Kick-off: crop-spraying drone

A group of farm-machinery dealers wants a battery multirotor that sprays liquid on field crops and orchards. Its customers are spraying contractors, who work all day from a pickup. Dealers will repair what gets broken. We plan 30,000 aircraft a year.

What it must do:
- Carry 40 litres (40 kg) of spray.
- Weigh at most 50 kg ready to fly with an empty tank.
- Hover with a full tank on 12 kW.
- Run from a 14-cell lithium pack, 52.22 V nominal, since the dealers' field chargers serve that. One pack must give 5 minutes of hover at full load. One person swaps it without tools.
- Spray at least 8 L/min, with droplets adjustable in flight from 100 to 250 µm.
- Tell the pilot the remaining liquid to within 1 litre.
- Follow terrain, avoid obstacles, hold its track within 10 cm and send the pilot a picture.
- Come down under control if one lift motor stops.

Handling:
- One person folds it without tools to at most 1.7 m long, 1.05 m wide and 1.0 m high.
- It must not tip over on level ground, whichever parts are folded first, with the pack in or out and the tank empty.
- The filler lies at most 850 mm above the ground, so that it can be filled from a can.
- A dealer changes a damaged arm with hand tools.

Environment: 0 to 45 °C, dust, fertiliser and pesticide, hosed down daily. Electronics must withstand electrostatic discharge to IEC 61000-4-2.

Our plant and suppliers cover machining, grinding, presswork, welding, forging, sand and pressure casting, extrusion, tube work, plastics and rubber moulding, composites, circuit boards and coating. Motors, sensors and cells can be bought.

**Design reasoning**

**What the load asks**

The first mass estimate is 58 kg with pack and wiring, 8 kg over the target. I therefore size everything for 98 kg at take-off: 98 × 9.81 = 961 N, or 240 N for each of four lift points. Full pull is taken as twice that.

**1. Lift that still folds: eight rotors on four arms**

- Four single rotors of 1,372 mm need 961^1.5 / √(2 × 1.2 × 5.91) = 7.9 kW of ideal power. One stopped motor then means a crash.
- Eight such rotors side by side need only 5.6 kW. Spaced 1.44 m apart, they stand on a ring 3.8 m across, with eight long arms to fold.
- Four coaxial pairs cost about 28 % more than eight free rotors, 7.2 kW, but need only four arms.

I take the pairs. The nearest pods stand 1,439 mm apart, so the discs do not overlap. With a rotor efficiency of 0.65 and 0.85 for motor and controller, hover takes about 13 kW.

**2. Direct drive, without a gearbox**

Hover torque is estimated at 7.6 N·m per rotor. The bought outrunner, with a 100 × 33 mm stator, is rated at 9 N·m and peaks at 17. At 48 rpm/V it runs up to 2,500 rpm unloaded. Two 6005 bearings, 46 mm apart, carry a hollow shaft of 25 mm. Its 22 mm bore lets a fixed 20 mm post hang through the lower motor, carrying an atomizer at the rear and a radio antenna at the front.

The blades are moulded in glass-filled nylon and swing on shoulder bolts, so they fold to lie along the arms.

**3. Arms that fold and stay stiff**

The front arm is the longer, with its rotor 752 mm from the hinge. At the mouth of its socket the moment is 240 N × 0.672 m = 161 N·m. The 48 × 44 mm carbon tube has a section modulus of 3,190 mm³, which gives 51 MPa in hover, and at most 62 MPa at the cross-pin holes 14 mm inside the socket, before the holes' stress peak.

A plain pivot would rattle. A 10 mm pivot therefore stands 40 mm to one side of the tube's axis, and an over-centre lever 46 mm to the other side pulls the stop faces together. A spring strip hooks the shut lever. The hexagon rod between an M5 and an M6 eye bolt sets the preload by 0.2 mm a turn. Front arms fold by 111° and rear arms by 126°.

**4. A frame around the tank**

One casting a metre long needs a very large die. Two cast frames on two extruded beams, 24 × 55 mm, need two moderate ones. The worst beam section is the bolt hole at y = −218: 240 N × 0.605 m over 3,850 mm³ is 38 MPa in hover. Pressed 2.5 mm braces close the corners of the open castings.

**5. Legs that reach past the centre of mass**

With the pack out and the rear arms folded first, the centre of mass moves to about y = +256 mm. Straight legs leaning 16° would end the flat skid at +237, and the aircraft would fall on its nose. A knee at 280 mm height flares the shins to 33°, and the skids bear from −463 to +298.

**6. Liquid: a tank that is weighed**

A float alone cannot show one litre, so the tank rests on three load cells. Lock screws hold it down with play. It is rotationally moulded in HDPE with 3.25 mm walls and holds about 44 litres, which leaves air above 40. The floor falls by 13° from the front. Just before the outlet it rises again by 1°, which holds back some 10 millilitres.

Hydraulic nozzles tie droplet size to flow. Two 78 mm spinning discs under the rear rotors separate them: disc speed sets the droplets, and two pumps set the flow. The pumps drive their impellers by magnets through a closed wall, so no shaft seal meets the chemicals.

**7. Power and signals**

- Hover draws 13,000 / 52.2 = 249 A. The plug is rated at 350 A, and each controller has a 60 A fuse.
- The controllers sit at the arm tips. Each motor then sends two supply leads through the hinge, not three phase leads.
- Harnesses run inside the tubes, held off the cross pins by foam bungs. Spray hoses follow the rear arms.
- The data buses have 60 V surge arrays at the plugs, because the bus lies beside the pack's plus and a 24 V type would burn out in a short.
- Bought radars, stereo and pilot cameras and two satellite antennas do the sensing.

**Making, at 30,000 a year**

- Die-cast A380: frames, forks, arm roots, motor mounts, leg sockets, motor bases and bells, controller cases. They need draft and even walls; the seats, bores and threads that need it are machined afterwards.
- Extruded aluminium, sawn, then drilled or milled: beams, blade adapters, finned battery case.
- Bent 6061-T4 tube: landing hoops.
- Injection moulding: blades, covers, pump parts, pump and radar brackets, battery ends.
- Pressed: braces in 6061-T6, safety catches in spring steel.
- Die-cut foam: gaskets for controllers and battery.

**Assembly and service**

1. Bolt frames to beams; add forks, hoops and crossbars.
2. Fit load cells, boards and front sensors.
3. Build each arm: root, tube, mount, controllers and motors. Hang it on its pivot and fit the lock. Then fit the tail's lower cover with the rear radar.
4. Fit pumps, filter and flow meter to the tank, lower it in and set its lock screws.
5. Screw on the braces, then fit rotors, atomizers, antennas and the other covers.
6. Lower the battery until its latch clicks.

For service, the battery lifts out once a thumb bends the latch aside. An arm comes off once its pivot and lock are undone and its harness, cut from its plugs, is drawn out of the frame. The caps of tank and filter open in a part turn.

**Check against the brief**

- 40 litres: met, about 44 litres inside.
- 50 kg empty: missed, about 58 kg by estimate. Castings and motors are the first places to save. With the pack they must lose 8 kg; how much each can give has to be worked out against strength, heat and flight time.
- 12 kW hover: missed on paper at about 13 kW, mainly through that mass; to be tested. At 90 kg take-off it is 13 × (90/98)^1.5 = 11.4 kW, so those 8 kg bring it under the limit, but by only 5 % and on guessed efficiencies. A full-load hover on the lighter motors must confirm it.
- 5 minutes a pack: 30 Ah at 249 A is 7.2 minutes, or 5.8 on 80 % of the charge; to be tested.
- 14-cell pack of 52.22 V: met.
- Pack swap without tools: met. One person bends the latch with a thumb and lifts the pack, about 13 kg by estimate, by its handle.
- 8 L/min: the pumps are meant to give 6 L/min each; to be tested.
- Droplets, 1 litre reading, terrain, track, obstacles and picture: to be tested.
- One motor stopped: to be tested, and doubtful with a full tank. Hover runs at 7,200 / (0.65 × 8 × 7.6) = 182 rad/s, or 1,740 rpm. For twice the thrust, the other rotor of the pair would need 1.41 × 1,740 = 2,450 rpm, almost the unloaded speed. The pods on the other diagonal therefore take over part of the load. The flight controller must shift it by itself. Twice the thrust would also draw 2.83 × 31 = 88 A through a 60 A fuse, so the split has to be worked out first, and no full tank flies free until a test on a tether at full load has proved this. With an empty tank the single rotor needs only 1.2 times its full-load hover thrust.
- Folding: levers, catches and blades move by hand. The size is about 1.51 × 0.92 × 0.86 m by layout, inside the limits of 1.7 × 1.05 × 1.0 m; to be confirmed on the first aircraft.
- Standing: to be tested. By the estimated centre of mass, 42 mm are in hand fore and aft at the worst case. Sideways the skids bear 218 mm from the middle; where the centre of mass lies with both arms of one side folded must be calculated before release.
- Filler height: met, mouth at about 755 mm of the 850 allowed.
- Arm change with hand tools: missed in part. Pivot and lock need no more than that, but the harness gets its plugs after it has been threaded through the hinge. They must be cut off, and the new arm's power plugs soldered on in place. Plugs whose crimped contacts click into the housing after threading must replace these, with matching sockets on the power board. Which type carries the fuse's 60 A and fits the board, where the sockets now stand 23 mm apart, has to be worked out.
- Washing, dust, chemicals, heat and discharge: to be tested. The arrays clamp only above 60 V, so the transceivers take part of a discharge. Types whose bus pins are rated for that part must be chosen before release.
- Weak spot: the cast hinge eyes, estimated at 120 MPa at full pull against 160 at yield. They need a fatigue test. A broken eye drops the aircraft, and a third in hand is little for a die casting: the eyes must be stouter, by how much that test has to settle.

The model that follows doesn't yet have the stouter hinge eyes, the saving of 8 kg or the new plugs. The eyes, the 8 kg, the tethered test with a stopped motor, the sideways centre of mass and the choice of transceivers hold up its release; the plugs can change up to the first delivery.

design.py (build123d, millimetres) builds the pieces and their assembly, and ends with product, the parts list, where each made piece names the folder of its shop programs. Its other words: bodies: what moves as one, the first standing still; joins: how the copies of a body hold; joints: a tree, each at 0 in the pose drawn; stops: copies that meet at the end of a range; order: each copy with the way it comes from, and how far; show: about six seconds of the product at work; limbs: a latch, tab or flap that bends as part of its piece; carries: the load of its use; yearly: how many are made in a year; spec: the ratings, loads, sizes and flows of such a product; drives: what moves each axis; tools: tool points with their payload; balances: it walks, flies, swims or balances; harnesses: wires and cables with their ends, holds and runs, cut to length. Part 1 of 5:

FILE: design.py
"""Crop-spraying drone with four folding arms, eight coaxial rotors, a 40 litre tank and two disc atomizers. The nose points to +y."""
import math
from functools import cache

from build123d import *


CUT, UP, DOWN, SIDES = Mode.SUBTRACT, (0, 0, 1), (0, 0, -1), (1, -1)
CAST_DRAFT, MOULD_DRAFT, WALL = 1.5, 1, 2.5
CLEAR = {3: 3.4, 4: 4.5, 5: 5.5, 6: 6.6, 8: 8.5}  # clearance holes
PITCH = {3: 0.5, 4: 0.7, 5: 0.8, 6: 1, 8: 1.25, 18: 1, 19: 1}


def four(x, y):
    return [(x, y), (-x, y), (-x, -y), (x, -y)]


# Arms: middle of the hinge, sweep, rise, cant of the pivot, length to the motor mount, twist of the pod
REAR_ARM = dict(at=(221, -398, 585), sweep=-38, rise=-2.6, cant=11, length=646, twist=7)
FRONT_ARM = dict(at=(197, 318, 477), sweep=23, rise=5.8, cant=-4, length=707, twist=-5)
POD_LEAN, POD_REACH = 3.5, 45
TUBE_D, TUBE_WALL, SLEEVE_D, SOCKET_D, CORED_D = 48, 2, 54, 48.1, 47
ROOT_LENGTH, TUBE_START, ROOT_PIN_X = 80, 10, 66
MOUNT_LENGTH, TUBE_END, MOUNT_PIN_X = 140, 66, -131
BAND_SCREWS = [(MOUNT_PIN_X, s * 22) for s in SIDES]
BUNG_H, BUNG_OFFSET, BUNG_GAP, BUNG_BORES = 12, 11.5, 10, {"Rear bung": 17.5, "Front bung": 14}  # the harness is drawn through a foam bung beside each cross pin
PIN_HOLE, TUBE_PIN, LEG_PIN = 6.1, 55, 35  # the screws seat on these cross pins, and spare the tubes

# Hinge: x along the arm, z along the pivot, the stop faces at x = 0
FOLD, PIVOT_Y, PIVOT_D, PIVOT_SHOULDER, LUG_R, BUSH_D = 126, 40, 10, 65, 15, 12
FORK_DEPTH, FORK_BASE, FORK_IN, FORK_OUT, ROOT_LUG = 45, 6, 25.5, 33, (16, 24.5)
FORK_SCREWS = [(y, z) for y in (-23, 27, 43) for z in (-17, 17)]
CABLE_WAY_D, FOLD_STOP, LUG_CUTTER, LUG_RUNS, SEAT_WAY = 36, (-16, 52), 12, (16, 26, 30.5), [(3, 0)]
# The hexagon rod between an M5 and an M6 eye bolt sets the lock's preload by 0.2 mm a turn
LOCK_Y, LOCK_PIN_X, LOCK_PIN_HOLE, LEVER_PIN_HOLE, ROD_AF, ROD_X, ROD_THREAD = -46, -37, 4.98, 5.98, 10, (13, 36), 9
EYE_BOLTS = {5: (25, 12, 6), 6: (30, 14, 7)}  # DIN 444 B: length, head, width
LOCK_EAR, EAR_END, EAR_HALF, CAM_R, CAM_THROW, CAM_PAST, LEVER_TILT, LEVER_FREE, LEVER_OPEN, ROD_OPEN = 7.5, -51, 20, 10, 4, 10, 6, 35, 60, 18
# One spring strip is the cam's hard seat and the safety catch. Its hook holds the lever between pin and foot, so that neither lever nor rod can swing out
CATCH_T, CATCH_BEND, CATCH_Z, CATCH_X, CATCH_EDGE, CATCH_SCREWS = 0.8, 3.2, 23, 50.5, -36, [(-42, s * 16) for s in SIDES]
CATCH_HOOK = [(-50, 17.6), (-53, 17.6), (-53, 12), (-55, 12), (-64, 17.8)]  # (y, z): barb and lead-in
LEVER_X = LOCK_EAR + CATCH_T + CAM_R + CAM_THROW * math.cos(math.radians(CAM_PAST))  # the cam lies CAM_PAST beyond its centre
LEVER_PLAN, LEVER_ROOF, LEVER_FOOT = [(0, 10.5), (10, 10.5), (28, 17), (54, 10), (108, 9)], 7.3, 46

# Pod: z along the rotor shafts from the middle between the two motors
MOUNT_Z, MOUNT_HALF, MOUNT_STOCK, MOTOR_SCREWS = 31, 27, 1.2, four(45, 45)
SHROUD = [(56, 60), (61, 60), (79, 30), (80.5, 0)]
SHROUD_SCREWS, SHROUD_SEAT, SHROUD_NOTCH, SHROUD_SEAM = [(-30, 26), (-30, -26)], 50, (53, 30), -41
FLANGE_TOP, BASE_TOP, BEARING_Z, BEARING, BEARING_SEAT = 35, 94, (36, 82), (25, 47, 12), 46.98  # 6005 in N7 seats
STATOR_D, STATOR_H, STATOR_Z, STATOR_BORE, TEETH, MAGNETS = 100, 33, 60, 54, 36, 42
YOKE_D, YOKE_BORE, BELL_D, BELL_Z, BELL_PAD, SHAFT_BORE, COLLAR_D = 108, 104.8, 119, (100, 103), 108, 22, 28
JOURNAL, CIRCLIP_GROOVE, CIRCLIP_Z, SHAFT_END = 25.01, (23.9, 1.3), 35.9, 32.5  # k5 and DIN 471
BELL_SEAT, SHAFT_STEP, SHAFT_TOP, LEAD_IN = 25.6, BASE_TOP + 0.3, BELL_PAD + 3, 0.5  # the journal passes freely through the bell
# The shaft is pressed in against an anvil under the lower inner ring; the spacer keeps that force off the balls, and being short it preloads them
BEARING_SPACER = (25.2, 29, BEARING_Z[1] - BEARING_Z[0] - BEARING[2] - 0.03)
MOTOR_DOWELS, DOWEL_HOLES, STATOR_KEY = [(29, s * 20) for s in SIDES], (3.98, 4.03), [(0, STATOR_Z + 3)]  # the dowels centre each motor on the post
COVER_D, COVER_PEGS = 124, [(45, 0), (-45, 0)]
ADAPTER_Z, ADAPTER_WEB, ADAPTER_HALF, ADAPTER_END, ADAPTER_SCREWS = (BELL_PAD, 116, 129, 133), (14.5, 17.5), 26.5, 52, four(9.5, 18)
ADAPTER_FLOOR, ADAPTER_ACCESS = BELL_PAD + 5, 7.5
ADAPTER_PLAN = [(ADAPTER_WEB[1] + 4, -ADAPTER_HALF - 1, 0), (ADAPTER_END, -15, 14), (ADAPTER_END, 15, 14), (ADAPTER_WEB[1] + 4, ADAPTER_HALF + 1, 0)]
BLADE_X, BLADE_Z, BLADE_ROOT_D, BLADE_ROOT_H, BLADE_BOLT_D, BLADE_SWING, BLADE_CONE = 38, 122.5, 40, 11, 10, 95, 23  # coned as moulded, before it sags
BLADE_BOLTS, BLADE_PLAY, BLADE_GROOVE, BLADE_BUSH, FRICTION_RING = [(s * BLADE_X, 0) for s in SIDES], 0.2, 4.05, (10.05, 15, 12.9), (26.5, 1.8)
# From the blade's bolt: place, leading edge, trailing edge, pitch, thickness, camber
BLADE = [(0, 18, -18, 0, 8, 0), (15, 18, -18, 0, 8, 0), (30, 18, -18, 2, 7.9, 0), (50, 20, -23, 10, 7, 0.5), (75, 26, -38, 17, 6.5, 2), (105, 31, -52, 19, 6.4, 3),
         (145, 33, -57, 18, 6.2, 3.5), (210, 32, -54, 15.5, 5.8, 3.5), (300, 29, -47, 13, 5.2, 3), (400, 25, -39, 11, 4.5, 2.5), (500, 20, -31, 9.5, 3.7, 2),
         (570, 16, -26, 8.5, 3.1, 1.5), (620, 10, -23, 8, 2.6, 1), (648, 0, -20, 8, 2, 0.5)]
POST_D, POST_BORE, POST_THREAD, POST_RELIEF, POST_Z, POST_GROOVE = 20, 14, 18, 16.7, (-166, -19), (-161, -158)  # M18 x 1
POST_SPANNER, POST_PILOT, POST_SEAT, POST_SHOULDER = [(0, -135.5)], 19.77, 19.8, -27  # the pilot centres the post and takes the bending off its thread
ROTOR_ANGLES = [(101, 0, 0), (157, 0, 0), (93, 0, 0), (92, 2, -3), (87, 0, 0), (32, 0, 0), (71, 0, 0), (171, 0, 0)]

# Speed controller: x along the arm, z away from its side
ESC_Z, ESC_BOARD_Z, ESC_TOP, ESC_X, ESC_HALF, ESC_TAIL = 28.5, 32.5, 50, (-120, -22), 26, (84, 20.2)
ESC_SCREWS, ESC_SLOTS, BOARD_T, TRANSISTOR_H = [(-100, -18.5), (-35.5, 18.5)], [-58 + 7.5 * k for k in range(5)], 1.6, 2.3
PHASE_TERMINALS, TERMINAL_H, RING_T, ESC_POWER_PADS, ESC_SIGNAL_PADS = [(x, -11) for x in (35, 47, 59)], 4, 1, [(69, s * 7) for s in SIDES], (76.5, 11.5)
# Case and back close on a gasket, which also grips the battery and signal leads; the phase leads leave through a grommet
ESC_GASKET, ESC_BACK_T, ESC_SEAT, LID_SCREWS = 3, 2, ESC_BOARD_Z + 7, [(26.5, 5.5), (76.5, 0)]
ESC_LEAD_HOLES = [(ESC_POWER_PADS, 5.4), ([ESC_SIGNAL_PADS], 3.2)]
GROMMET_Y, GROMMET_T, GROMMET_HOLES = ESC_TAIL[1] - 2.6, 4, [(x, ESC_BOARD_Z + 8.4) for x, _ in PHASE_TERMINALS]
GROMMET = [(29, ESC_BOARD_Z), (65, ESC_BOARD_Z), (64, 45.5, 2), (30, 45.5, 2)]
THERMAL_PAD, THERMAL_PAD_AT = (26, 32, 0.75), (-42, -3)

# Stalk, in the pod's frame
STALK_TOP, STALK_KNEE, STALK_FOOT, HEAD_X, HEAD_D, HEAD_Z = -140, -229, (-46, -290), -68, 52, (-350, -278)
STALK_SCREWS, VALVE_X, VALVE_D, DISC_D, DISC_Z, SPIN_MOTOR = [(-45.3, -334), (-84, -299)], -32, 16, 78, -366, (35, 38)
SPIN_MOTOR_Z, COLLAR_Z, COLLAR_SCREW, COLLAR_EARS = HEAD_Z[0] + 3.3, (STALK_TOP - 54, STALK_TOP + 2), (22, -160), 10.4
JACKET_H, JACKET_FLAT, JACKET_GROOVE = 30, 18, 16.3  # the lower part of the head is the motor's own aluminium housing, cooled by downwash and spray

# Frame
BEAM_X, BEAM_Y, BEAM_Z, BEAM_W, BEAM_WALLS = 160, (-309, 275), (515, 570), 24, (2.3, 4.5)
REAR_Z, REAR_Y, REAR_STUB, FRONT_RIM, FRONT_Y, FRONT_STUB = (541, 630), (-505, -320), (144, 186, -200), 435, (235, 492), (135, 193, 162)
FRAME_WALL, LOADED_WALL, SEAT_WALL, DECK = 2.5, 4.5, 8, 3.5
BRACE_T, BRACE_CORNER, BRACE_HOLE, BRACE_ACCESS = 2.5, 4, 4.2, 15
BEAM_BOLTS_Y, BEAM_SPACER_D, REAR_LEG_Y, FRONT_LEG_Y = (-292, -218, 238), 12.1, -343, 186
POWER_BOARD_Z, POWER_BOARD_Y, POWER_BOARD, POWER_BOARD_T, POWER_SCREWS = 554, -407, (150, 158), 2.4, four(68, 72)
NOSE_BOARD_Z, NOSE_BOARD_Y, NOSE_BOARD, NOSE_SCREWS = 502, 405, (170, 140), [(x, y) for x in (-79, 79) for y in (-64, 0, 64)]
POWER_SOCKETS_X, POWER_SOCKETS_Y, XT90_PITCH, SOCKET_POLE = 52, (45, 22, -1, -24), 10.9, (19, 8)
MODULES_X, MODULE, MODULE_SCREWS = (-48, 0, 48), (44, 70, 20), [(0, -29), (0, 29)]
MODULE_SEAL, MODULE_GROOVE = (31.5, 1.8), 1.4
CELL_Y, FRONT_CELL_Y, CELL_SCREWS, CELL_TOP, CELL_H = -70, 256, (-28, -16), 12, 20
CLIP_Y, CLIP_T, CLIP_HALF, CLIP_SCREWS, CLIP_SPACER_D = 80, 4.4, 13, [(-8, 538), (8, 538)], 6.1
LEG_D, LEG_WALL, LEG_SPLAY, LEG_LEAN, LEG_BEND, LEG_SEAT, LEG_PIN_Z, SOCKET_H = 28, 1.5, 6.6, 16, 70, 13, 26, 38
KNEE_Z, SHIN_LEAN = 280, 33  # the legs flare fore and aft, so that the skids reach past the centre of mass whichever arms are folded
BAR_D, BAR_Z, BAR_START, BAR_BOLT, TEE_SCREWS, TEE_SEATS = 20, 203, 18, 38, [(21.5, 25), (21.5, -25)], (4, 14.5, 17)

# Covers: half of the plan, and levels as (height, how far it is drawn in)
TAIL_PLAN, TAIL_SEAM = [(100, -550), (162, -520), (188, -486), (188, -280)], 601
TAIL_RELIEF = {1: 15}  # the hood's corners fall away under the blade tips
TAIL_LEVELS = [(529, 17), (560, 0.8), (TAIL_SEAM, 0), (621, 0.5), (646, 19)]
TAIL_TOP_SCREWS, TAIL_LOW_SCREWS = [(s * x, y) for s in SIDES for x, y in ((96, -501), (100, -324.5))], [(s * x, y) for s in SIDES for x, y in ((45, -490), (105, -392))]
RTK_AT, RTK_D, RTK_TOP = (150, -413), 36, 683
BACK_RADAR, BACK_RADAR_AT, BACK_RADAR_SCREWS = (69, 50, 48), (0, -505, 508), [(-22, -10), (22, -10)]
NOSE_PLAN, NOSE_SEAM = [(150, 292), (150, 405), (112, 532)], 480
NOSE_LEVELS = [(421, 14), (446, 0.7), (NOSE_SEAM, 0), (535, 1.2), (575, 30)]
NOSE_TOP_SCREWS, NOSE_LOW_SCREWS = [(s * x, y) for s in SIDES for x, y in ((100, 398), (62, 482))], [(s * x, y) for s in SIDES for x, y in ((116, 412), (45, 487))]
RADAR_Y, RADAR_D, RADAR_TOP, RADAR_SCREWS = 400, 104, 685, [(62, 20), (-62, 20), (0, -65)]
STEREO_AT, STEREO_SCREWS, CAMERA_AT, GIMBAL_SCREWS = (0, 480, BEAM_Z[0]), [(-30, -4), (30, -4)], (0, 496, 391), [(-22, 0), (-4, 0)]
GIMBAL_ANGLE, GIMBAL_X, GIMBAL_TOP, GIMBAL_MOTOR_SCREWS = (45, 5, 26), -41, NOSE_LEVELS[0][0] - CAMERA_AT[2], [(0, 8), (0, -8)]

# Battery
BATTERY_Y, BATTERY, BATTERY_Z, BATTERY_SCREWS, FIN_PITCH, FIN_COUNT, GUIDE_Y = -236, (276, 150), (397, REAR_Z[1]), four(128, 65), 12.5, 18, -258
HEAD_TOP, FOOT_Z, PLUG_Y, PLUG_SCREWS, HANDLE_X, HANDLE_RISE, HANDLE_SEAT = 649, 379, -343, (-28, 28), 118, 24, 4.5
BATTERY_FOOT, FOOT_FLANGE, HEAD_HALF = (BATTERY[0] - 6, BATTERY[1] - 1), (BATTERY[0] - 1, BATTERY[1] + 8), 148
# Foot, case, deck and head meet on gaskets and stop on their bosses; plug and screws go in with sealant
SEAL_T, SEAL_GAP, PACK_DECK, SEAL_BOSS, CASE_THREAD = 1.5, 1, BATTERY_Z[1] + 2.2, 8, 14
CASE_Z, DATA_LEAD = (BATTERY_Z[0] + SEAL_GAP, BATTERY_Z[1] - SEAL_GAP), (25.5, 7.2)
HEAD_PLAN = [(44, PLUG_Y - BATTERY_Y - 21), (44, -80), (HEAD_HALF, -80), (HEAD_HALF, 80)]
LATCH_X, LATCH_Y, LATCH_Z, LATCH_ROOT, LATCH_BASE = HEAD_HALF + 5.5, -220, REAR_Z[1] + BRACE_T, -266, 4
BLADE_LENGTH, CONNECTOR_SCREWS, BOOT_FLOOR, DRAIN_D = 18, [(s * 26, 60) for s in SIDES], 594, 6

# Tank and pumps
TANK_PARTING, TANK_WALL, TANK_REAR, TANK_FLOOR, TANK_SHOULDER = 10, 3.25, -110, 255, BEAM_Z[1] + CELL_H
TANK_LOW, TANK_TAPER = [(110, TANK_FLOOR), (139, 312), (141, 640)], 2
TANK_HIGH = [(197, TANK_SHOULDER - 1.4), (197, 668), (175, 707), (51, 707), (38, 690, 8)]
NECK_AT, NECK_TILT, NECK_D, NECK_H, CAP_D = (-126, TANK_PARTING, 719), -9, 100, 26, 124
GASKET, GASKET_GAP, STRAINER_RIM = 2.5, 1.7, 1  # inside the caps
RING_TOP, CAP_TOP = NECK_H + STRAINER_RIM, NECK_H + 5
# Both caps shut in a part turn on coarse moulded lug threads, which need no unscrewing core; the gasket holds each lug behind a detent
CAP_LUG_DEPTH, CAP_LUG_H, CAP_LUG_HALF, CAP_RAMP, CAP_DETENT, CAP_PLAY = 2.4, 4, 7, 12, 0.4, 0.3
NECK_THREAD, FILTER_THREAD = (52.6, range(15, 360, 60)), (28, (0, 180))  # radius at the root, and where each start lies
PUMP_Y, PUMP_Z, OUTLET_Y, BRACKET_X, BRACKET_Z, METER_Z, LEVEL_AT = -128, 218, -72, 88, 286, 374, (55, -45)
PUMP_X, PUMP_MOTOR_X, PUMP_MOTOR_D, PUMP_SCREW_R, PUMP_OUTLET = (33, 58), (61, 128), 38, 27, 49
METER_PORT, METER_ENDS, ELBOW_MOUTH, VALVE_TOP = (11.5, 18), (-44, 48), Pos(0, 0, 11) * Rot(0, -45, 0) * Pos(0, 0, 12), HEAD_Z[0] + 29
IMPELLER_BACK, IMPELLER_MAGNET, IMPELLER_BUSH, THRUST_FACE = PUMP_X[1] - 0.6, (13, 25.9, 3), (6.05, 10, 6), PUMP_X[1] - 1.5  # carbon runs on ceramic
TANK_LOCKS = [(y, 541) for y in (-80, 55)]  # screws through the beams hold the tank down, with play for its weighing

# Bought units; round ones as (radius, z)
CELL_STACK, MANAGER = (236, 126, 196), (170, 70, 14)  # the liners leave the cells a tenth of their thickness to swell
BAR_SECTION, BAR_BEND, BAR_RISE_Y, LINK_SCREWS, BAR_SCREWS = (20, 3), 5, -55, (74, 104), [(-12, -22), (12, -22)]  # copper bars in the battery
MANAGER_TOP, PLUG_POST, TIE_HEIGHT = BATTERY_Z[0] + CELL_STACK[2] + MANAGER[2], 4, 4.4
DISC_SHAFT, SPOUT_X = 6, -23.5
PUMP_ROTOR = [(0, 60), (13, 60), (13, 67.8), (2.5, 67.8), (2.5, 100), (0, 100)]
PUMP_SPINDLE = [(2.06, PUMP_X[1]), (4.7, PUMP_X[1]), (4.7, THRUST_FACE), (3, THRUST_FACE), (3, PUMP_X[1] - 8.7), (2.7, PUMP_X[1] - 9), (2.06, PUMP_X[1] - 9)]
DIPOLE = [(0, -250), (4.66, -250), (6.71, -200), (0, -200)]
RIVET_NUT = [(2.5, 0.8), (5, 0.8), (5, 0), (3.5, 0), (3.5, -14), (0, -14), (0, -12), (2.5, -12)]
FLOAT_SWITCH = [(0, -9), (11, -9), (11, -2), (6.3, -2), (6.3, 7), (6.8, 7), (6, 10), (4, 10), (4, 14), (6, 14), (6, 34), (0, 34)]
LEVEL_SEAL = [(6, -2), (11, -2), (11, 0), (8.15, 0), (8.15, TANK_WALL + 0.2), (8.8, TANK_WALL + 0.4), (7.6, 7), (6, 7)]
STRAINER = [(49.5, RING_TOP), (49.5, NECK_H + 0.1), (46, NECK_H + 0.1), (46, 10), (40, -70), (0, -70), (0, -69), (39, -69), (44.7, 10), (44.7, RING_TOP)]
VENT = [(2.5, 2), (7, 2), (7, 0), (4.3, 0), (4.3, -3.4), (4.8, -3.5), (3.2, -12), (2.5, -12)]
SCREEN = [(0, GASKET_GAP), (5, GASKET_GAP), (5, -55), (24.93, -55), (24.88, -60), (17, -60), (15, -100), (0, -100), (0, -99), (14, -99), (16, -57), (0, -57)]
BUTTON = [(0, 2), (10, 2), (11, 0), (9.5, 0), (9.5, -14), (0, -14)]
SHAFT_PLUG = [(0, 2), (13, 1.5), (13, 0), (11.4, 0), (11.4, -5.5), (10.4, -7), (9.4, -7), (9.4, 0), (0, 0)]


# ---------------------------------------------------------------- features

def rect(x0, x1, y0, y1):
    return [(x0, y0), (x1, y0), (x1, y1), (x0, y1)]


def centred(width, height, x=0, y=0):
    return rect(x - width / 2, x + width / 2, y - height / 2, y + height / 2)


def both_x(half):
    """An outline that is symmetric in x, from its right half."""
    return [*half, *[(-p[0], *p[1:]) for p in half[::-1]]]


def both_y(half):
    return [*[(p[0], -p[1], *p[2:]) for p in half], *half[::-1]]


def polar(radius, angle, x=0, y=0):
    return x + radius * math.cos(math.radians(angle)), y + radius * math.sin(math.radians(angle))


def slope(angle):
    return math.tan(math.radians(angle))


def each_side(value, points):
    return value if isinstance(value, list) else [value] * len(points)


def corners(points, radius=0, inset=0):
    """The corners (x, y[, radius]) of an outline whose sides are drawn in by inset: start, middle, end and signed radius of each rounding."""
    spots, insets, out = [Vector(*p[:2]) for p in points], each_side(inset, points), []
    hand = math.copysign(1, sum(a.cross(b).Z for a, b in zip(spots, spots[1:] + spots[:1])))
    for k, spot in enumerate(spots):
        a, b = (spot - spots[k - 1]).normalized(), (spots[(k + 1) % len(spots)] - spot).normalized()
        turn, r = a.cross(b).Z, points[k][2] if len(points[k]) > 2 else radius
        spot = spot + (b * insets[k - 1] - a * insets[k]) * (hand / turn)
        r = r and max(r - math.copysign(1, turn * hand) * min(insets), r / 3)
        half = math.acos(a.dot(b)) / 2
        out.append((spot - a * (r * math.tan(half)), spot + (b - a).normalized() * (r / math.cos(half) - r), spot + b * (r * math.tan(half)), math.copysign(r, turn)))
    return out


def sketch(points, radius=0, inset=0, plane=Plane.XY):
    """A face of straight sides and rounded corners."""
    bends = corners(points, radius, inset)
    edges = []
    for (start, middle, end, r), following in zip(bends, bends[1:] + bends[:1]):
        edges += [Edge.make_three_point_arc(start, middle, end)] if r else []
        edges.append(Edge.make_line(end, following[0]))
    return plane * Face(Wire(edges))


def pad(points, z0, z1, draft=0, radius=0, edge=0, inset=0, plane=Plane.XY, mode=Mode.ADD):
    """Extrudes an outline from z0 to z1, narrowing by the draft; edge rounds the far end. Draft and inset may differ from side to side."""
    far = [i + slope(d) * abs(z1 - z0) for i, d in zip(each_side(inset, points), each_side(draft, points))]
    base = sketch(points, radius, inset, plane.offset(z0))
    if draft:
        solid = loft([base, sketch(points, radius, far, plane.offset(z1))], ruled=True, mode=Mode.PRIVATE).solid()
    else:
        solid = extrude(base, z1 - z0, dir=plane.z_dir, mode=Mode.PRIVATE).solid()
    if edge:
        solid = solid.fillet(edge, level_edges(solid, z1, plane))
    return solid if mode == Mode.PRIVATE else add(solid, mode=mode)


def twin_pad(points, half, draft, radius=0, plane=Plane.XY, mode=Mode.ADD):
    """Extrudes an outline to both sides of its parting plane."""
    loft([sketch(points, radius, slope(draft) * abs(z), plane.offset(z)) for z in (-half, 0, half)], ruled=True, mode=mode)


def level_edges(solid, z, plane=Plane.XY):
    return [e for e in solid.edges() if all(abs((e @ t - plane.origin).dot(plane.z_dir) - z) < 1e-4 for t in (0, 0.5, 1))]


def turned(profile, at=(0, 0), plane=Plane.XY, mode=Mode.ADD, arc=360):
    """Revolves a profile of (radius, z[, rounding]) about the plane's normal through at."""
    origin = plane.from_local_coords((*at, 0))
    return revolve(sketch(profile, plane=Plane(origin, plane.x_dir, -plane.y_dir)), Axis(origin, plane.z_dir), arc, mode=mode)


def bosses(spots, d, z0, z1, draft=0, plane=Plane.XY, mode=Mode.ADD):
    """Round bosses from z0, d across where they end at z1."""
    boss = turned([(0, z0), (d / 2 + slope(draft) * abs(z1 - z0), z0), (d / 2, z1), (0, z1)], mode=Mode.PRIVATE)
    add([plane * Pos(*spot) * boss for spot in spots], mode=mode)


def holes(spots, d, z0, z1, draft=0, plane=Plane.XY):
    """Holes from their mouth at z0, d across at z1."""
    bosses(spots, d, z0, z1, draft, plane, CUT)


def tapped(spots, d, z0, z1, plane=Plane.XY):
    """Blind threads from z0 to z1, drilled three pitches deeper."""
    way, core = math.copysign(1, z1 - z0), (d - PITCH[d]) / 2
    floor = z1 + way * 3 * PITCH[d]
    hole = turned([(0, z0), (d / 2, z0), (d / 2, z1), (core, z1), (core, floor), (0, floor + way * 0.6 * core)], mode=Mode.PRIVATE)
    add([plane * Pos(*spot) * hole for spot in spots], mode=CUT)


def round_pattern(solid, count, mode=Mode.ADD):
    with PolarLocations(0, count):
        add(solid, mode=mode)


MIDDLE = [(0, 0)]


# ---------------------------------------------------------------- skeleton

def point(place, x=0, y=0, z=0):
    return (place * Pos(x, y, z)).position


def way(place, x=0, y=0, z=0):
    return (point(place, x, y, z) - place.position).normalized()


class Arm:
    """The frames of one arm: hinge, lock, tip, pod, its two motors and their controllers."""

    def __init__(self, name, side, at, sweep, rise, cant, length, twist):
        self.name, self.side, self.length, self.rear = name, side, length, sweep < 0
        self.hand, self.fold = side if self.rear else -side, FOLD + REAR_ARM["sweep"] + abs(sweep)
        line = Pos(side * at[0], at[1], at[2]) * Rot(0, 0, 90 + side * (sweep - 90)) * Rot(0, -rise, 0)
        self.hinge = line * Rot(90 + self.hand * (cant - 90), 0, 0)
        self.rod = self.hinge * Pos(LOCK_PIN_X, LOCK_Y)
        self.lever = self.hinge * Pos(LEVER_X, LOCK_Y) * Rot(0, 0, LEVER_TILT) * Rot(90, 0, 0)
        self.tip = line * Pos(length, 0, 0) * Rot(side * twist, 0, 0)
        self.pod = self.tip * TIP_TO_POD
        self.motors = [self.pod, self.pod * Rot(180, 0, 0)]
        self.escs = [self.tip * Rot(90, 0, 0), self.tip * Rot(-90, 0, 0)]
        self.seat = Plane(self.hinge * Pos(-FORK_DEPTH, 0, 0) * Plane.YZ.location)
        self.folded = self.hinge * Pos(0, PIVOT_Y) * Rot(0, 0, self.fold) * Pos(0, -PIVOT_Y)

    def seat_corner(self, across, z, behind=0):
        """A corner of the frame's plan, on or behind the fork's seat at that height."""
        level = self.seat.z_dir.cross(Vector(UP)).normalized() * -self.hand
        rising = self.seat.z_dir.cross(level)
        start = self.seat.origin + level * across - self.seat.z_dir * behind
        corner = start + rising * ((z - start.Z) / rising.Z)
        return corner.X, corner.Y


class Leg:
    """One leg of a landing hoop: its top and its knee, the way up to each, its socket and its tee."""

    def __init__(self, side, end):
        y, z = (FRONT_LEG_Y, BEAM_Z[0] - DECK) if end > 0 else (REAR_LEG_Y, REAR_Z[0])
        self.top = Vector(side * (BEAM_X - slope(LEG_SPLAY) * (z - BEAM_Z[0] + DECK)), y, z)
        self.up, self.shin = (way(Rot(0, -side * LEG_SPLAY, 0) * Rot(end * lean, 0, 0), z=1) for lean in (LEG_LEAN, SHIN_LEAN))
        self.knee = self.top + self.up * ((KNEE_Z - z) / self.up.Z)
        self.socket = Plane(self.top, Vector(UP).cross(self.up), self.up).location
        inward = Vector(-side, 0, 0) + self.shin * (side * self.shin.X)
        self.tee = Plane(self.at(BAR_Z), inward, inward.cross(self.shin)).location

    def at(self, z):
        return self.knee + self.shin * ((z - KNEE_Z) / self.shin.Z)


FLIP = Rot(180, 0, 0)
TIP_TO_POD = Rot(0, -POD_LEAN, 0) * Pos(POD_REACH, 0, 0)
ARMS = [Arm("rear right", 1, **REAR_ARM), Arm("rear left", -1, **REAR_ARM), Arm("front right", 1, **FRONT_ARM), Arm("front left", -1, **FRONT_ARM)]
LEGS = [Leg(side, end) for side in SIDES for end in (-1, 1)]
SOCKET_TILT, TEE_ANGLE = math.degrees(math.acos(LEGS[0].up.Z)), math.degrees(math.asin(-LEGS[0].shin.X))
BAR_HALF = LEGS[0].at(BAR_Z).X
SLEEVE, SLEEVE_SIDE = (Plane(TIP_TO_POD.inverse() * plane.location) for plane in (Plane.YZ, Plane.XZ))
NECK = Pos(NECK_AT) * Rot(0, NECK_TILT, 0)
TANK_BOTTOM = Pos(0, TANK_PARTING, TANK_FLOOR) * Rot(-MOULD_DRAFT, 0, 0) * Pos(0, -TANK_PARTING, 0)


# ---------------------------------------------------------------- motors and rotors

BASE_PLAN = [spot for a in (0, 90, 180, 270) for spot in ((*polar(29, a), 8), (*polar(71, a + 38.5), 7), (*polar(71, a + 51.5), 7))]


def motor_base_casting():
    with BuildPart() as base:
        pad(BASE_PLAN, MOUNT_Z - 0.5, FLANGE_TOP, 3)
        turned([(0, FLANGE_TOP), (28.8, FLANGE_TOP), (STATOR_BORE / 2 + 0.3, BASE_TOP), (0, BASE_TOP)])
        rib = pad(rect(25, 56, -2, 2), FLANGE_TOP, 50, [2, 58, 2, 0], plane=Plane(Rot(0, 0, 45)), mode=Mode.PRIVATE)
        round_pattern(rib, 4)
        turned([(0, 30), (23.2, 30), (22.8, BEARING_Z[0] + 11.5), (22, BEARING_Z[0] + 11.5), (21.6, 65), (22, BEARING_Z[1] + 0.5), (22.8, BEARING_Z[1] + 0.5), (23.2, 95), (0, 95)], mode=CUT)
    return base.part


def make_motor_base():
    with BuildPart() as base:
        add(motor_base_casting())
        split(bisect_by=Plane.XY.offset(MOUNT_Z))
        turned(rect(STATOR_BORE / 2 - 0.03, 32, STATOR_Z, BASE_TOP), mode=CUT)
        holes(MIDDLE, BEARING_SEAT, MOUNT_Z, BEARING_Z[0] + BEARING[2])
        holes(MIDDLE, BEARING_SEAT, BASE_TOP, BEARING_Z[1])
        for mouth, inward in ((MOUNT_Z, 1), (BASE_TOP, -1)):
            holes(MIDDLE, BEARING_SEAT, mouth, mouth + inward * LEAD_IN, 45)
        holes(MOTOR_SCREWS, CLEAR[5], MOUNT_Z, FLANGE_TOP)
        holes(MOTOR_DOWELS, DOWEL_HOLES[1], MOUNT_Z, FLANGE_TOP)
        holes(STATOR_KEY, 2.98, 28, 20, plane=Plane.YZ)
    return base.part


def make_stator():
    with BuildPart() as stator:
        turned(rect(STATOR_BORE / 2, STATOR_D / 2, STATOR_Z, STATOR_Z + STATOR_H))
        round_pattern(pad(rect(47.5, 51, -1, 1), STATOR_Z, STATOR_Z + STATOR_H, plane=Plane(Rot(0, 0, 180 / TEETH)), mode=Mode.PRIVATE), TEETH, CUT)
        coil = pad(rect(-2.7, 2.7, STATOR_Z - 4, STATOR_Z + STATOR_H + 4), 33, 46.5, radius=2, plane=Plane.YZ, mode=Mode.PRIVATE)
        round_pattern(coil, TEETH)
        pad(rect(25, 29.5, -1.6, 1.6), STATOR_Z, STATOR_Z + 5, mode=CUT)  # keyway
    return stator.part


def make_magnet_ring():
    with BuildPart() as ring:
        turned(rect(YOKE_BORE / 2, YOKE_D / 2, STATOR_Z - 1, BELL_Z[0]))
        round_pattern(turned(rect(STATOR_D / 2 + 0.5, YOKE_BORE / 2 + 0.5, STATOR_Z, STATOR_Z + STATOR_H), arc=300 / MAGNETS, mode=Mode.PRIVATE), MAGNETS)
    return ring.part


def rotor_bell_casting():
    low, high = BELL_Z
    with BuildPart() as bell:
        turned([(12.4, BASE_TOP - 0.5), (15.6, BASE_TOP - 0.5), (16.2, low, 1.5), (49, low, 1), (49.4, 95), (52.7, 95), (52.9, low), (BELL_D / 2, low), (BELL_D / 2, high),
                (26, high, 1), (25.7, BELL_PAD), (11.9, BELL_PAD)])
        holes([polar(38, 22.5 + 45 * k) for k in range(8)], 16, low, high, 5)  # cooling air
    return bell.part


def make_rotor_bell():
    with BuildPart() as bell:
        add(rotor_bell_casting())
        split(bisect_by=Plane.XY.offset(BASE_TOP))
        turned([(YOKE_BORE / 2 - 0.53, 95), (54, 95), (54, BELL_Z[0]), (YOKE_BORE / 2 - 0.03, BELL_Z[0]), (YOKE_BORE / 2 - 0.03, 95.5)], mode=CUT)
        holes(MIDDLE, BELL_SEAT - 0.06, BASE_TOP, BELL_PAD)  # pressed on the shaft
        holes(ADAPTER_SCREWS, 4, BELL_Z[0], BELL_PAD)
        holes(COVER_PEGS, 4, *BELL_Z)
    return bell.part


def make_rotor_shaft():
    r, groove, bore = JOURNAL / 2, CIRCLIP_GROOVE[0] / 2, SHAFT_BORE / 2
    with BuildPart() as shaft:
        turned([(bore, SHAFT_END), (r - 0.4, SHAFT_END), (r, SHAFT_END + 0.4), (r, SHAFT_STEP), (BELL_SEAT / 2, SHAFT_STEP + 1), (BELL_SEAT / 2, BELL_PAD),
                (COLLAR_D / 2 - 0.05, BELL_PAD), (COLLAR_D / 2 - 0.05, SHAFT_TOP), (bore, SHAFT_TOP)])
        turned(rect(groove, r, CIRCLIP_Z - CIRCLIP_GROOVE[1], CIRCLIP_Z), mode=CUT)
    return shaft.part


def make_motor_cover():
    top, r = BELL_PAD, COVER_D / 2
    with BuildPart() as cover:
        turned([(26.5, top - 2), (55, top - 2), (58, top - 0.5), (r, top - 0.5), (r, top + 2), (57, top + 2), (54, top), (26.5, top)])
        round_pattern(pad(rect(30, 54.5, -0.7, 0.7), top - 2, BELL_Z[1], 2, mode=Mode.PRIVATE), 16)  # fan vanes
        bosses(COVER_PEGS, 3.7, top - 2, BELL_Z[0] + 0.5, MOULD_DRAFT)
        holes(BLADE_BOLTS, 9, top, top - 0.7, 10)  # room for the bolts' tips
    return cover.part


def adapter_section():
    """Two forks, whose mouths lead a blade in with its washers, and the room between them."""
    z0, z1, z2, z3 = ADAPTER_Z
    end, web = ADAPTER_END + 0.5, ADAPTER_WEB[1]
    return both_x([(end, z0), (end, z1 - 1), (end - 3, z1), (web, z1), (web, z2), (end - 3, z2), (end, z2 + 1), (end, z3)]), rect(-ADAPTER_WEB[0], ADAPTER_WEB[0], ADAPTER_FLOOR, z2)


def make_blade_adapter():
    outside, room = adapter_section()
    with BuildPart() as adapter:
        pad(outside, -ADAPTER_HALF, ADAPTER_HALF, plane=Plane.XZ)
        pad(room, -ADAPTER_HALF, ADAPTER_HALF, plane=Plane.XZ, mode=CUT)
        pad(both_x(ADAPTER_PLAN), ADAPTER_Z[0], ADAPTER_Z[3], mode=Mode.INTERSECT)
        holes(MIDDLE, COLLAR_D, ADAPTER_Z[0], ADAPTER_Z[3])
        holes(ADAPTER_SCREWS, CLEAR[4], ADAPTER_Z[0], ADAPTER_FLOOR)
        holes(ADAPTER_SCREWS, ADAPTER_ACCESS, *ADAPTER_Z[2:])
        holes(BLADE_BOLTS, BLADE_BOLT_D, *ADAPTER_Z[2:])
        holes(BLADE_BOLTS, 8, *ADAPTER_Z[:2])
    return adapter.part


def blade_rise(x):
    return BLADE_CONE * (x / BLADE[-1][0]) ** 2


def blade_section(x, lead, trail, pitch, thick, camber, hand):
    """An aerofoil with a land of 1 mm at each edge, where the mould parts."""
    fullness = {0: 0, 0.04: 0.45, 0.14: 0.82, 0.32: 1, 0.55: 0.86, 0.8: 0.46, 1: 0}
    skins = [[Vector(x, hand * (y := lead + (trail - lead) * t), blade_rise(x) + y * slope(pitch) + 4 * camber * t * (1 - t) + side * (0.5 + f * (thick - 1) / 2)) for t, f in fullness.items()] for side in SIDES]
    steps = [math.sqrt(t + 0.02) for t in fullness]
    return Face(Wire([Edge.make_spline(skins[0], parameters=steps), Edge.make_line(skins[0][-1], skins[1][-1]), Edge.make_spline(skins[1], parameters=steps), Edge.make_line(skins[1][0], skins[0][0])]))


def blade(hand):
    r, h = BLADE_ROOT_D / 2, BLADE_ROOT_H / 2
    with BuildPart() as piece:
        loft([blade_section(*row, hand) for row in BLADE])
        turned([(0, -h), (r - 0.06, -h), (r, 0), (r - 0.06, h - BLADE_PLAY), (0, h - BLADE_PLAY)], plane=Plane(Rot(0, 0, 180)))
        holes(MIDDLE, BLADE_BUSH[1] - 0.06, h, -h)  # the bush stands out on both faces and carries the washers
        turned([(13.25, h), (13.35, BLADE_GROOVE), (15.8, BLADE_GROOVE), (15.9, h)], mode=CUT)  # for the friction ring
        turned([(12.1, -h), (12.3, -0.3), (15.4, -0.3), (15.6, -h)], mode=CUT)  # cored where the eye is least stressed
        for x, y, floor in ((17.5, 0.5, 0.3), (10.5, 8.5, 1.3)):
            pad(rect(x, 72, hand * y - 1.7, hand * y + 1.7), -h - 1, floor, 3, 1.5, mode=CUT)  # flutes under the neck
    return piece.part


def make_blade_ccw():
    return blade(1)


def make_blade_cw():
    return blade(-1)


# ---------------------------------------------------------------- pods

def post_core():
    """Drawn square to the sleeve."""
    return turned([(0, -34), (8, -34), (7.2, 8), (0, 8)], plane=Plane(Pos(0, 0, POST_SHOULDER) * Rot(0, POD_LEAN, 0)), mode=Mode.PRIVATE)


def motor_mount_casting():
    top, bar = MOUNT_Z + MOUNT_STOCK, MOTOR_SCREWS[0][0]
    with BuildPart() as mount:
        twin_pad(rect(-49, 48, -top, top), MOUNT_HALF, 1, 1, Plane.XZ)
        window = [(-44, -27.5), (-16, -27.5), (-13, -24), (13, -24), (16, -27.5), (44, -27.5), (44, 27.5), (-44, 27.5)]
        twin_pad(window, MOUNT_HALF, -2, 1.5, Plane.XZ, CUT)
        twin_pad(rect(-12, 12, -MOUNT_Z, POST_Z[1] - 1), 12, 2, 1.5, Plane.XZ)  # boss of the post
        add(post_core(), mode=CUT)
        for x, z in four(bar, 1):
            twin_pad(rect(x - 5, x + 5, z * 22, z * top), bar + 6, 1, 1.5, Plane.XZ)
        bosses(MIDDLE, SLEEVE_D - 0.2, -MOUNT_LENGTH, -1, plane=SLEEVE)
        for side in SIDES:
            bosses(SHROUD_SCREWS, 8, 0, side * SHROUD_SEAT, 0.8, Plane.XZ)
            bosses([(x, z * s) for x, z in ESC_SCREWS for s in SIDES], 7, 0, side * ESC_Z, CAST_DRAFT, SLEEVE_SIDE)
            bosses([(MOUNT_PIN_X, 0)], 12, 0, side * TUBE_PIN / 2, CAST_DRAFT, SLEEVE_SIDE)
        twin_pad(centred(10, SLEEVE_D + 3, MOUNT_PIN_X), TUBE_PIN / 2, CAST_DRAFT, 4, SLEEVE_SIDE)  # band round the socket's mouth
        holes(MIDDLE, CORED_D - 2.6, -MOUNT_LENGTH, 8, 0.6, SLEEVE)
    return mount.part


def make_motor_mount():
    with BuildPart() as mount:
        add(motor_mount_casting())
        for side in SIDES:
            pad(centred(110, 110), side * MOUNT_Z, side * 40, mode=CUT)
            holes(MOTOR_SCREWS, 5, side * MOUNT_Z, side * 20)
            holes(MOTOR_DOWELS, DOWEL_HOLES[0], side * MOUNT_Z, side * 26)
            tapped(BAND_SCREWS, 3, side * TUBE_PIN / 2, side * (TUBE_PIN / 2 - 7), SLEEVE_SIDE)
            tapped(SHROUD_SCREWS, 4, side * SHROUD_SEAT, side * (SHROUD_SEAT - 9), Plane.XZ)
            tapped([(x, side * z) for x, z in ESC_SCREWS], 3, side * ESC_Z, side * (ESC_Z - 7), SLEEVE_SIDE)
        holes(MIDDLE, POST_THREAD, -MOUNT_Z, POST_Z[1])
        holes(MIDDLE, POST_SEAT, -MOUNT_Z, POST_SHOULDER)
        holes(MIDDLE, SOCKET_D, -MOUNT_LENGTH, -TUBE_END, plane=SLEEVE)
        holes([(MOUNT_PIN_X, 0)], PIN_HOLE, -ESC_Z, ESC_Z, plane=SLEEVE_SIDE)
    return mount.part


def shroud_barrel(inset):
    """The pod's barrel, inset from its outside."""
    with BuildPart() as barrel:
        profile = both_y([(0, SHROUD[0][1] + 10, 0), (*SHROUD[1], 4), (*SHROUD[2], 5)])
        profile.insert(3, (*SHROUD[3], 200))
        revolve(sketch(profile, inset=[inset] * 6 + [0], plane=Plane.XZ), Axis.Z)
    return barrel.part


def shroud_openings():
    """For the motors, and for the arm with its controllers."""
    return [turned(rect(0, SHROUD[0][0], -100, 100), mode=Mode.PRIVATE),
            pad(rect(-120, -50, -SHROUD_NOTCH[1] - 2, SHROUD_NOTCH[1] + 2), 0, SHROUD_NOTCH[0], 3, plane=Plane.XZ, mode=Mode.PRIVATE)]


def make_pod_shroud():
    with BuildPart() as shroud:
        add(shroud_barrel(0))
        with BuildPart(mode=CUT):
            add(shroud_barrel(2))
            holes(SHROUD_SCREWS, 12.5, 85, SHROUD_SEAT, MOULD_DRAFT, Plane.XZ)
        split(bisect_by=Plane.XZ.offset(0.1))
        with BuildPart(mode=CUT):  # seam round the arm's collar
            pad(centred(0.8, 150, SHROUD_SEAM), 20, 85, -0.6, plane=Plane.XZ)
            add(shroud_barrel(0.6), mode=CUT)
        add(shroud_openings(), mode=CUT)
        holes(SHROUD_SCREWS, 8.6, 85, SHROUD_SEAT + WALL, MOULD_DRAFT, Plane.XZ)
        holes(SHROUD_SCREWS, CLEAR[4], SHROUD_SEAT + WALL, SHROUD_SEAT, plane=Plane.XZ)
    return shroud.part


def esc_plan(inset=0):
    """The controller's outline, with the tail that reaches into the pod."""
    (start, step), (end, half), r = ESC_X, ESC_TAIL, 5 - inset
    return both_y([(start + inset, ESC_HALF - inset, r), (step - inset, ESC_HALF - inset, r - 1), (step - inset, half - inset, 1 + inset), (end - inset, half - inset, r)])


def controller_mouth():
    """The notch that squeezes the phase leads' grommet."""
    return pad(GROMMET, 4.5 - ESC_TAIL[1], -ESC_TAIL[1] - 2, inset=[0, 0.2, 0.2, 0.2], plane=Plane.XZ, mode=Mode.PRIVATE)


def make_controller_case():
    screws, drafts = ESC_SCREWS + LID_SCREWS, [2.5] * 7 + [28]
    with BuildPart() as case:
        pad(esc_plan(), ESC_BOARD_Z, ESC_TOP, drafts, edge=1.5)
        for x in ESC_SLOTS:
            pad(centred(5, 2 * ESC_HALF + 8, x), ESC_TOP, ESC_SEAT, 3, mode=CUT)
        with BuildPart(mode=CUT):
            pad(esc_plan(2.2), ESC_BOARD_Z, ESC_TOP - 2, drafts, edge=0.8)
            pad(rect(ESC_SLOTS[0] - 5, ESC_SLOTS[-1] + 5, -30, 30), ESC_TOP, ESC_SEAT - 1.7, 3, mode=CUT)  # low under the fins, high over the cans
            pad(centred(THERMAL_PAD[0] + 2, THERMAL_PAD[1] + 2, *THERMAL_PAD_AT), ESC_SEAT, ESC_SEAT - 2.5, 10, mode=CUT)  # takes the transistors' heat
            holes(screws, 6.4, ESC_TOP, ESC_BOARD_Z + BOARD_T, 2)
            holes(LID_SCREWS[:1], 10, ESC_TOP, ESC_SEAT - 2.2, 2)
            holes([ESC_SCREWS[0], LID_SCREWS[1]], 12, ESC_TOP, ESC_SEAT - 2.2, 2)
        add(controller_mouth(), mode=CUT)
        holes(screws, 6.2, ESC_TOP, ESC_SEAT, 3)
        holes(screws, CLEAR[3], ESC_SEAT, ESC_BOARD_Z, 2)
    return case.part


def make_controller_back():
    top = ESC_Z + ESC_BACK_T
    with BuildPart() as back:
        pad(esc_plan(), top, ESC_Z, MOULD_DRAFT)
        bosses(ESC_SCREWS + LID_SCREWS, 6.4, top, ESC_BOARD_Z, MOULD_DRAFT)
        bosses(LID_SCREWS, 6, ESC_Z, ESC_Z - 7, MOULD_DRAFT)
        holes(ESC_SCREWS, CLEAR[3], ESC_BOARD_Z, ESC_Z, MOULD_DRAFT)
        holes(LID_SCREWS, 2.3, ESC_BOARD_Z, ESC_Z - 5.5, 0.5)
        for spots, d in ESC_LEAD_HOLES:
            holes(spots, d + 1.4, top, ESC_Z, MOULD_DRAFT)
    return back.part


def controller_gasket_cuts():
    """The window for the terminals' pins, and the round holes."""
    (first, y), (last, _) = PHASE_TERMINALS[::2]
    return [(*spot, 2) for spot in rect(first - 5, last + 5, y - 5, y + 5)], [(ESC_SCREWS + LID_SCREWS, 6.5), *ESC_LEAD_HOLES]


def make_controller_gasket():
    window, rounds = controller_gasket_cuts()
    with BuildPart() as gasket:  # closed-cell foam
        pad(esc_plan(), 0, ESC_GASKET)
        pad(window, 0, ESC_GASKET, mode=CUT)
        for spots, d in rounds:
            holes(spots, d, 0, ESC_GASKET)
    return gasket.part


def make_phase_grommet():
    with BuildPart() as grommet:
        pad(GROMMET, 0, GROMMET_T)
        holes(GROMMET_HOLES, ESC_LEAD_HOLES[0][1], 0, GROMMET_T)
    return grommet.part


ESC_BOARD = [(max(x, ESC_X[0] + 4), y, r) for x, y, r in esc_plan(2.7)]

def make_controller_board():
    with BuildPart() as board:
        pad(ESC_BOARD, 0, BOARD_T)
        holes(ESC_SCREWS + LID_SCREWS, 3.2, 0, BOARD_T)
        holes(PHASE_TERMINALS, 4.3, 0, BOARD_T)
        holes([(x + dx, y + dy) for x, y in PHASE_TERMINALS for dx, dy in four(2.94, 2.94)], 1.85, 0, BOARD_T)
        holes(ESC_POWER_PADS, 4.4, 0, BOARD_T)
    return board.part


def make_post():
    low, high = POST_Z
    with BuildPart() as post:  # stands still inside the lower motor's shaft
        turned([(POST_BORE / 2, low), (POST_D / 2, low), (POST_D / 2, -MOUNT_Z - 2), (POST_PILOT / 2, -MOUNT_Z - 0.5), (POST_PILOT / 2, POST_SHOULDER),
                (POST_RELIEF / 2, POST_SHOULDER), (POST_RELIEF / 2, POST_SHOULDER + 1.5), (POST_THREAD / 2, POST_SHOULDER + 1.5),
                (POST_THREAD / 2, high - 0.7), (POST_THREAD / 2 - 0.7, high), (POST_BORE / 2, high)])
        turned(rect(POST_D / 2 - 1, POST_D / 2, *POST_GROOVE), mode=CUT)
        holes(POST_SPANNER, 3, -POST_D, POST_D, plane=Plane.XZ)  # for a pin spanner
    return post.part


def make_antenna_sleeve():
    with BuildPart() as sleeve:
        turned([(10.3, STALK_TOP), (21, STALK_TOP), (21, STALK_TOP - 2), (14, STALK_TOP - 3.5, 3), (12, POST_Z[0] - 3), (9.5, -182), (6.5, -257, 5), (0, -257),
                (0, -255), (4.5, -255, 3), (7.5, -182), (9.3, POST_Z[0]), (10.05, POST_Z[0])])
    return sleeve.part


# ---------------------------------------------------------------- atomizers

@cache
def stalk_body(inset):
    """Neck, knee, limb and head of the stalk, inset from its outside."""
    limb = Vector(STALK_FOOT[0], 0, STALK_FOOT[1] - STALK_KNEE)
    r = HEAD_D / 2 - inset
    with BuildPart() as body:
        bosses(MIDDLE, 27 - 2 * inset, STALK_KNEE, POST_Z[0] - 2 if inset else STALK_TOP, 0.8)
        with Locations((0, 0, STALK_KNEE)):
            Sphere(15 - inset)
        turned([(0, 0), (14 - inset, 0), (19 - inset, limb.length - inset, 5 - inset), (0, limb.length + 2 - inset)], plane=Plane((0, 0, STALK_KNEE), limb.cross(Vector(0, 1, 0)), limb))
        turned([(0, HEAD_Z[0] + inset), (r, HEAD_Z[0] + 1.6 + inset, 3 - inset), (r, HEAD_Z[1] - 13 - inset / 3, 4), (r - 9, HEAD_Z[1] - inset, 4), (0, HEAD_Z[1] + 1.5 - inset)], (HEAD_X, 0))
    return body.part


def stalk_openings():
    """For the valve and its hose, and for the motor's housing."""
    low, seam = HEAD_Z[0] - 5, SPIN_MOTOR_Z + JACKET_H
    with BuildPart(mode=Mode.PRIVATE) as housing:
        turned([(0, low), (HEAD_D / 2 + 1, low), (HEAD_D / 2 + 1, seam + 0.8), (JACKET_GROOVE - 1, seam + 0.05), (0, seam + 0.05)], (HEAD_X, 0))
        split(bisect_by=Plane.YZ.offset(HEAD_X + JACKET_FLAT), keep=Keep.BOTTOM)
    return [turned(rect(0, VALVE_D / 2, low, STALK_FOOT[1] + 6), (VALVE_X, 0), mode=Mode.PRIVATE), housing.part]


def stalk_shell(side):
    """One half of the stalk: the screws' heads lie in the half on +y."""
    seat, seam = JACKET_GROOVE + 0.05, SPIN_MOTOR_Z + JACKET_H
    with BuildPart() as shell:
        add(stalk_body(0))
        turned([(0, STALK_KNEE + 10), (14.9, STALK_KNEE + 11), (14.9, STALK_KNEE + 13), (0, STALK_KNEE + 14)])  # bead above the knee
        bosses([(VALVE_X, 0)], VALVE_D + 6, HEAD_Z[0] + 4, HEAD_Z[0] + 24)
        bosses(STALK_SCREWS[:1], 9, 0, -side * 13, MOULD_DRAFT, Plane.XZ)
        with BuildPart(mode=CUT):
            add(stalk_body(2))
            turned([(seat, seam), (HEAD_D / 2, seam - 0.7), (HEAD_D / 2, seam + 2.7), (seat, seam + 1.9)], (HEAD_X, 0), mode=CUT)  # this floor holds the motor by its groove
            holes(STALK_SCREWS, 9, -side * 30, 0, MOULD_DRAFT, Plane.XZ)
        turned([(0, STALK_TOP + 1), (15, STALK_TOP + 1), (15, STALK_TOP - 0.7), (POST_D / 2, STALK_TOP - 0.1), (POST_D / 2, POST_GROOVE[1] - 0.1), (9.1, POST_GROOVE[1] - 0.2), (9.1, POST_GROOVE[0] + 0.2), (POST_D / 2, POST_GROOVE[0] + 0.1),
                (POST_D / 2, POST_Z[0] - 3), (0, POST_Z[0] - 3)], mode=CUT)
        add(stalk_openings(), mode=CUT)
        split(bisect_by=Plane.XZ.offset(-side * 0.1), keep=Keep.BOTTOM if side > 0 else Keep.TOP)
        if side > 0:
            holes(STALK_SCREWS, 6, -30, -9, MOULD_DRAFT, Plane.XZ)
            holes(STALK_SCREWS, 3.2, 0, -9, 0.5, Plane.XZ)
        else:
            for spot, depth in zip(STALK_SCREWS, (11, 16.5)):
                holes([spot], 2.1, 0, depth, 0.5, Plane.XZ)
    return shell.part


def make_stalk_shell():
    return stalk_shell(-1)


def make_stalk_lid():
    return stalk_shell(1)


def collar_slit():
    return pad(rect(-1.3, 1.3, 8, 28), *COLLAR_Z, 0.55, mode=Mode.PRIVATE)


def stalk_collar_moulding():
    low, top = COLLAR_Z
    ear = COLLAR_EARS / 2 + slope(0.55) * (COLLAR_SCREW[1] - low)
    with BuildPart() as collar:
        turned([(10.2, top), (15.5, top), (16, top - 16), (17.2, top - 20), (17.8, low), (14.26, low), (13.51, STALK_TOP), (10.2, STALK_TOP)])
        round_pattern(pad(rect(-1.4, 1.4, 15.5, 19), low, top - 21, MOULD_DRAFT, mode=Mode.PRIVATE), 10)  # finger ribs
        pad(rect(-ear, ear, 14.5, 26.5), low, COLLAR_SCREW[1] + 5, 0.55, 0.8)  # its screw clamps the stalk on the post at any heading
        add(collar_slit(), mode=CUT)
    return collar.part


def make_stalk_collar():
    with BuildPart() as collar:
        add(stalk_collar_moulding())
        holes([COLLAR_SCREW], CLEAR[4], -8, 8, plane=Plane.YZ)
    return collar.part


def make_spray_disc():
    z = DISC_Z
    with BuildPart() as disc:
        turned([(0, z - 5), (3.4, z - 5), (5, z - 2), (8, z), (DISC_D / 2, z), (DISC_D / 2, z + 2), (5.4, z + 2), (5.2, z + 14), (0, z + 14)])
        round_pattern(pad(rect(21, DISC_D / 2 - 0.5, -0.6, 0.6), z + 2, z + 5, 2, mode=Mode.PRIVATE), 24)
        with BuildPart(mode=CUT):
            bosses(MIDDLE, DISC_SHAFT + 0.1, z + 14, z + 7)
            pad(rect(DISC_SHAFT / 2 - 0.55, 4, -4, 4), z + 7, z + 14, mode=CUT)  # the shaft's flat
        holes(MIDDLE, 3.2, z - 5, z + 7, 0.6)
    return disc.part


def make_disc_ring():
    with BuildPart() as ring:
        turned([(19.7, DISC_Z + 4), (20.85, DISC_Z + 4), (20.95, DISC_Z + 5), (DISC_D / 2, DISC_Z + 5), (DISC_D / 2, DISC_Z + 7.5), (20, DISC_Z + 7.5)])  # its lip centres it on the vanes
    return ring.part


# ---------------------------------------------------------------- hinges and locks

def lug_cut(z, y0, x0, x1):
    """What the cutter takes as it skims a lug's face: it runs at height z from y0 outward, between x0 and x1."""
    pad(rect(y0 - LUG_CUTTER / 2, 80, z - LUG_CUTTER / 2, z + LUG_CUTTER / 2), x0, x1, radius=LUG_CUTTER / 2 - 0.01, plane=Plane.YZ, mode=CUT)
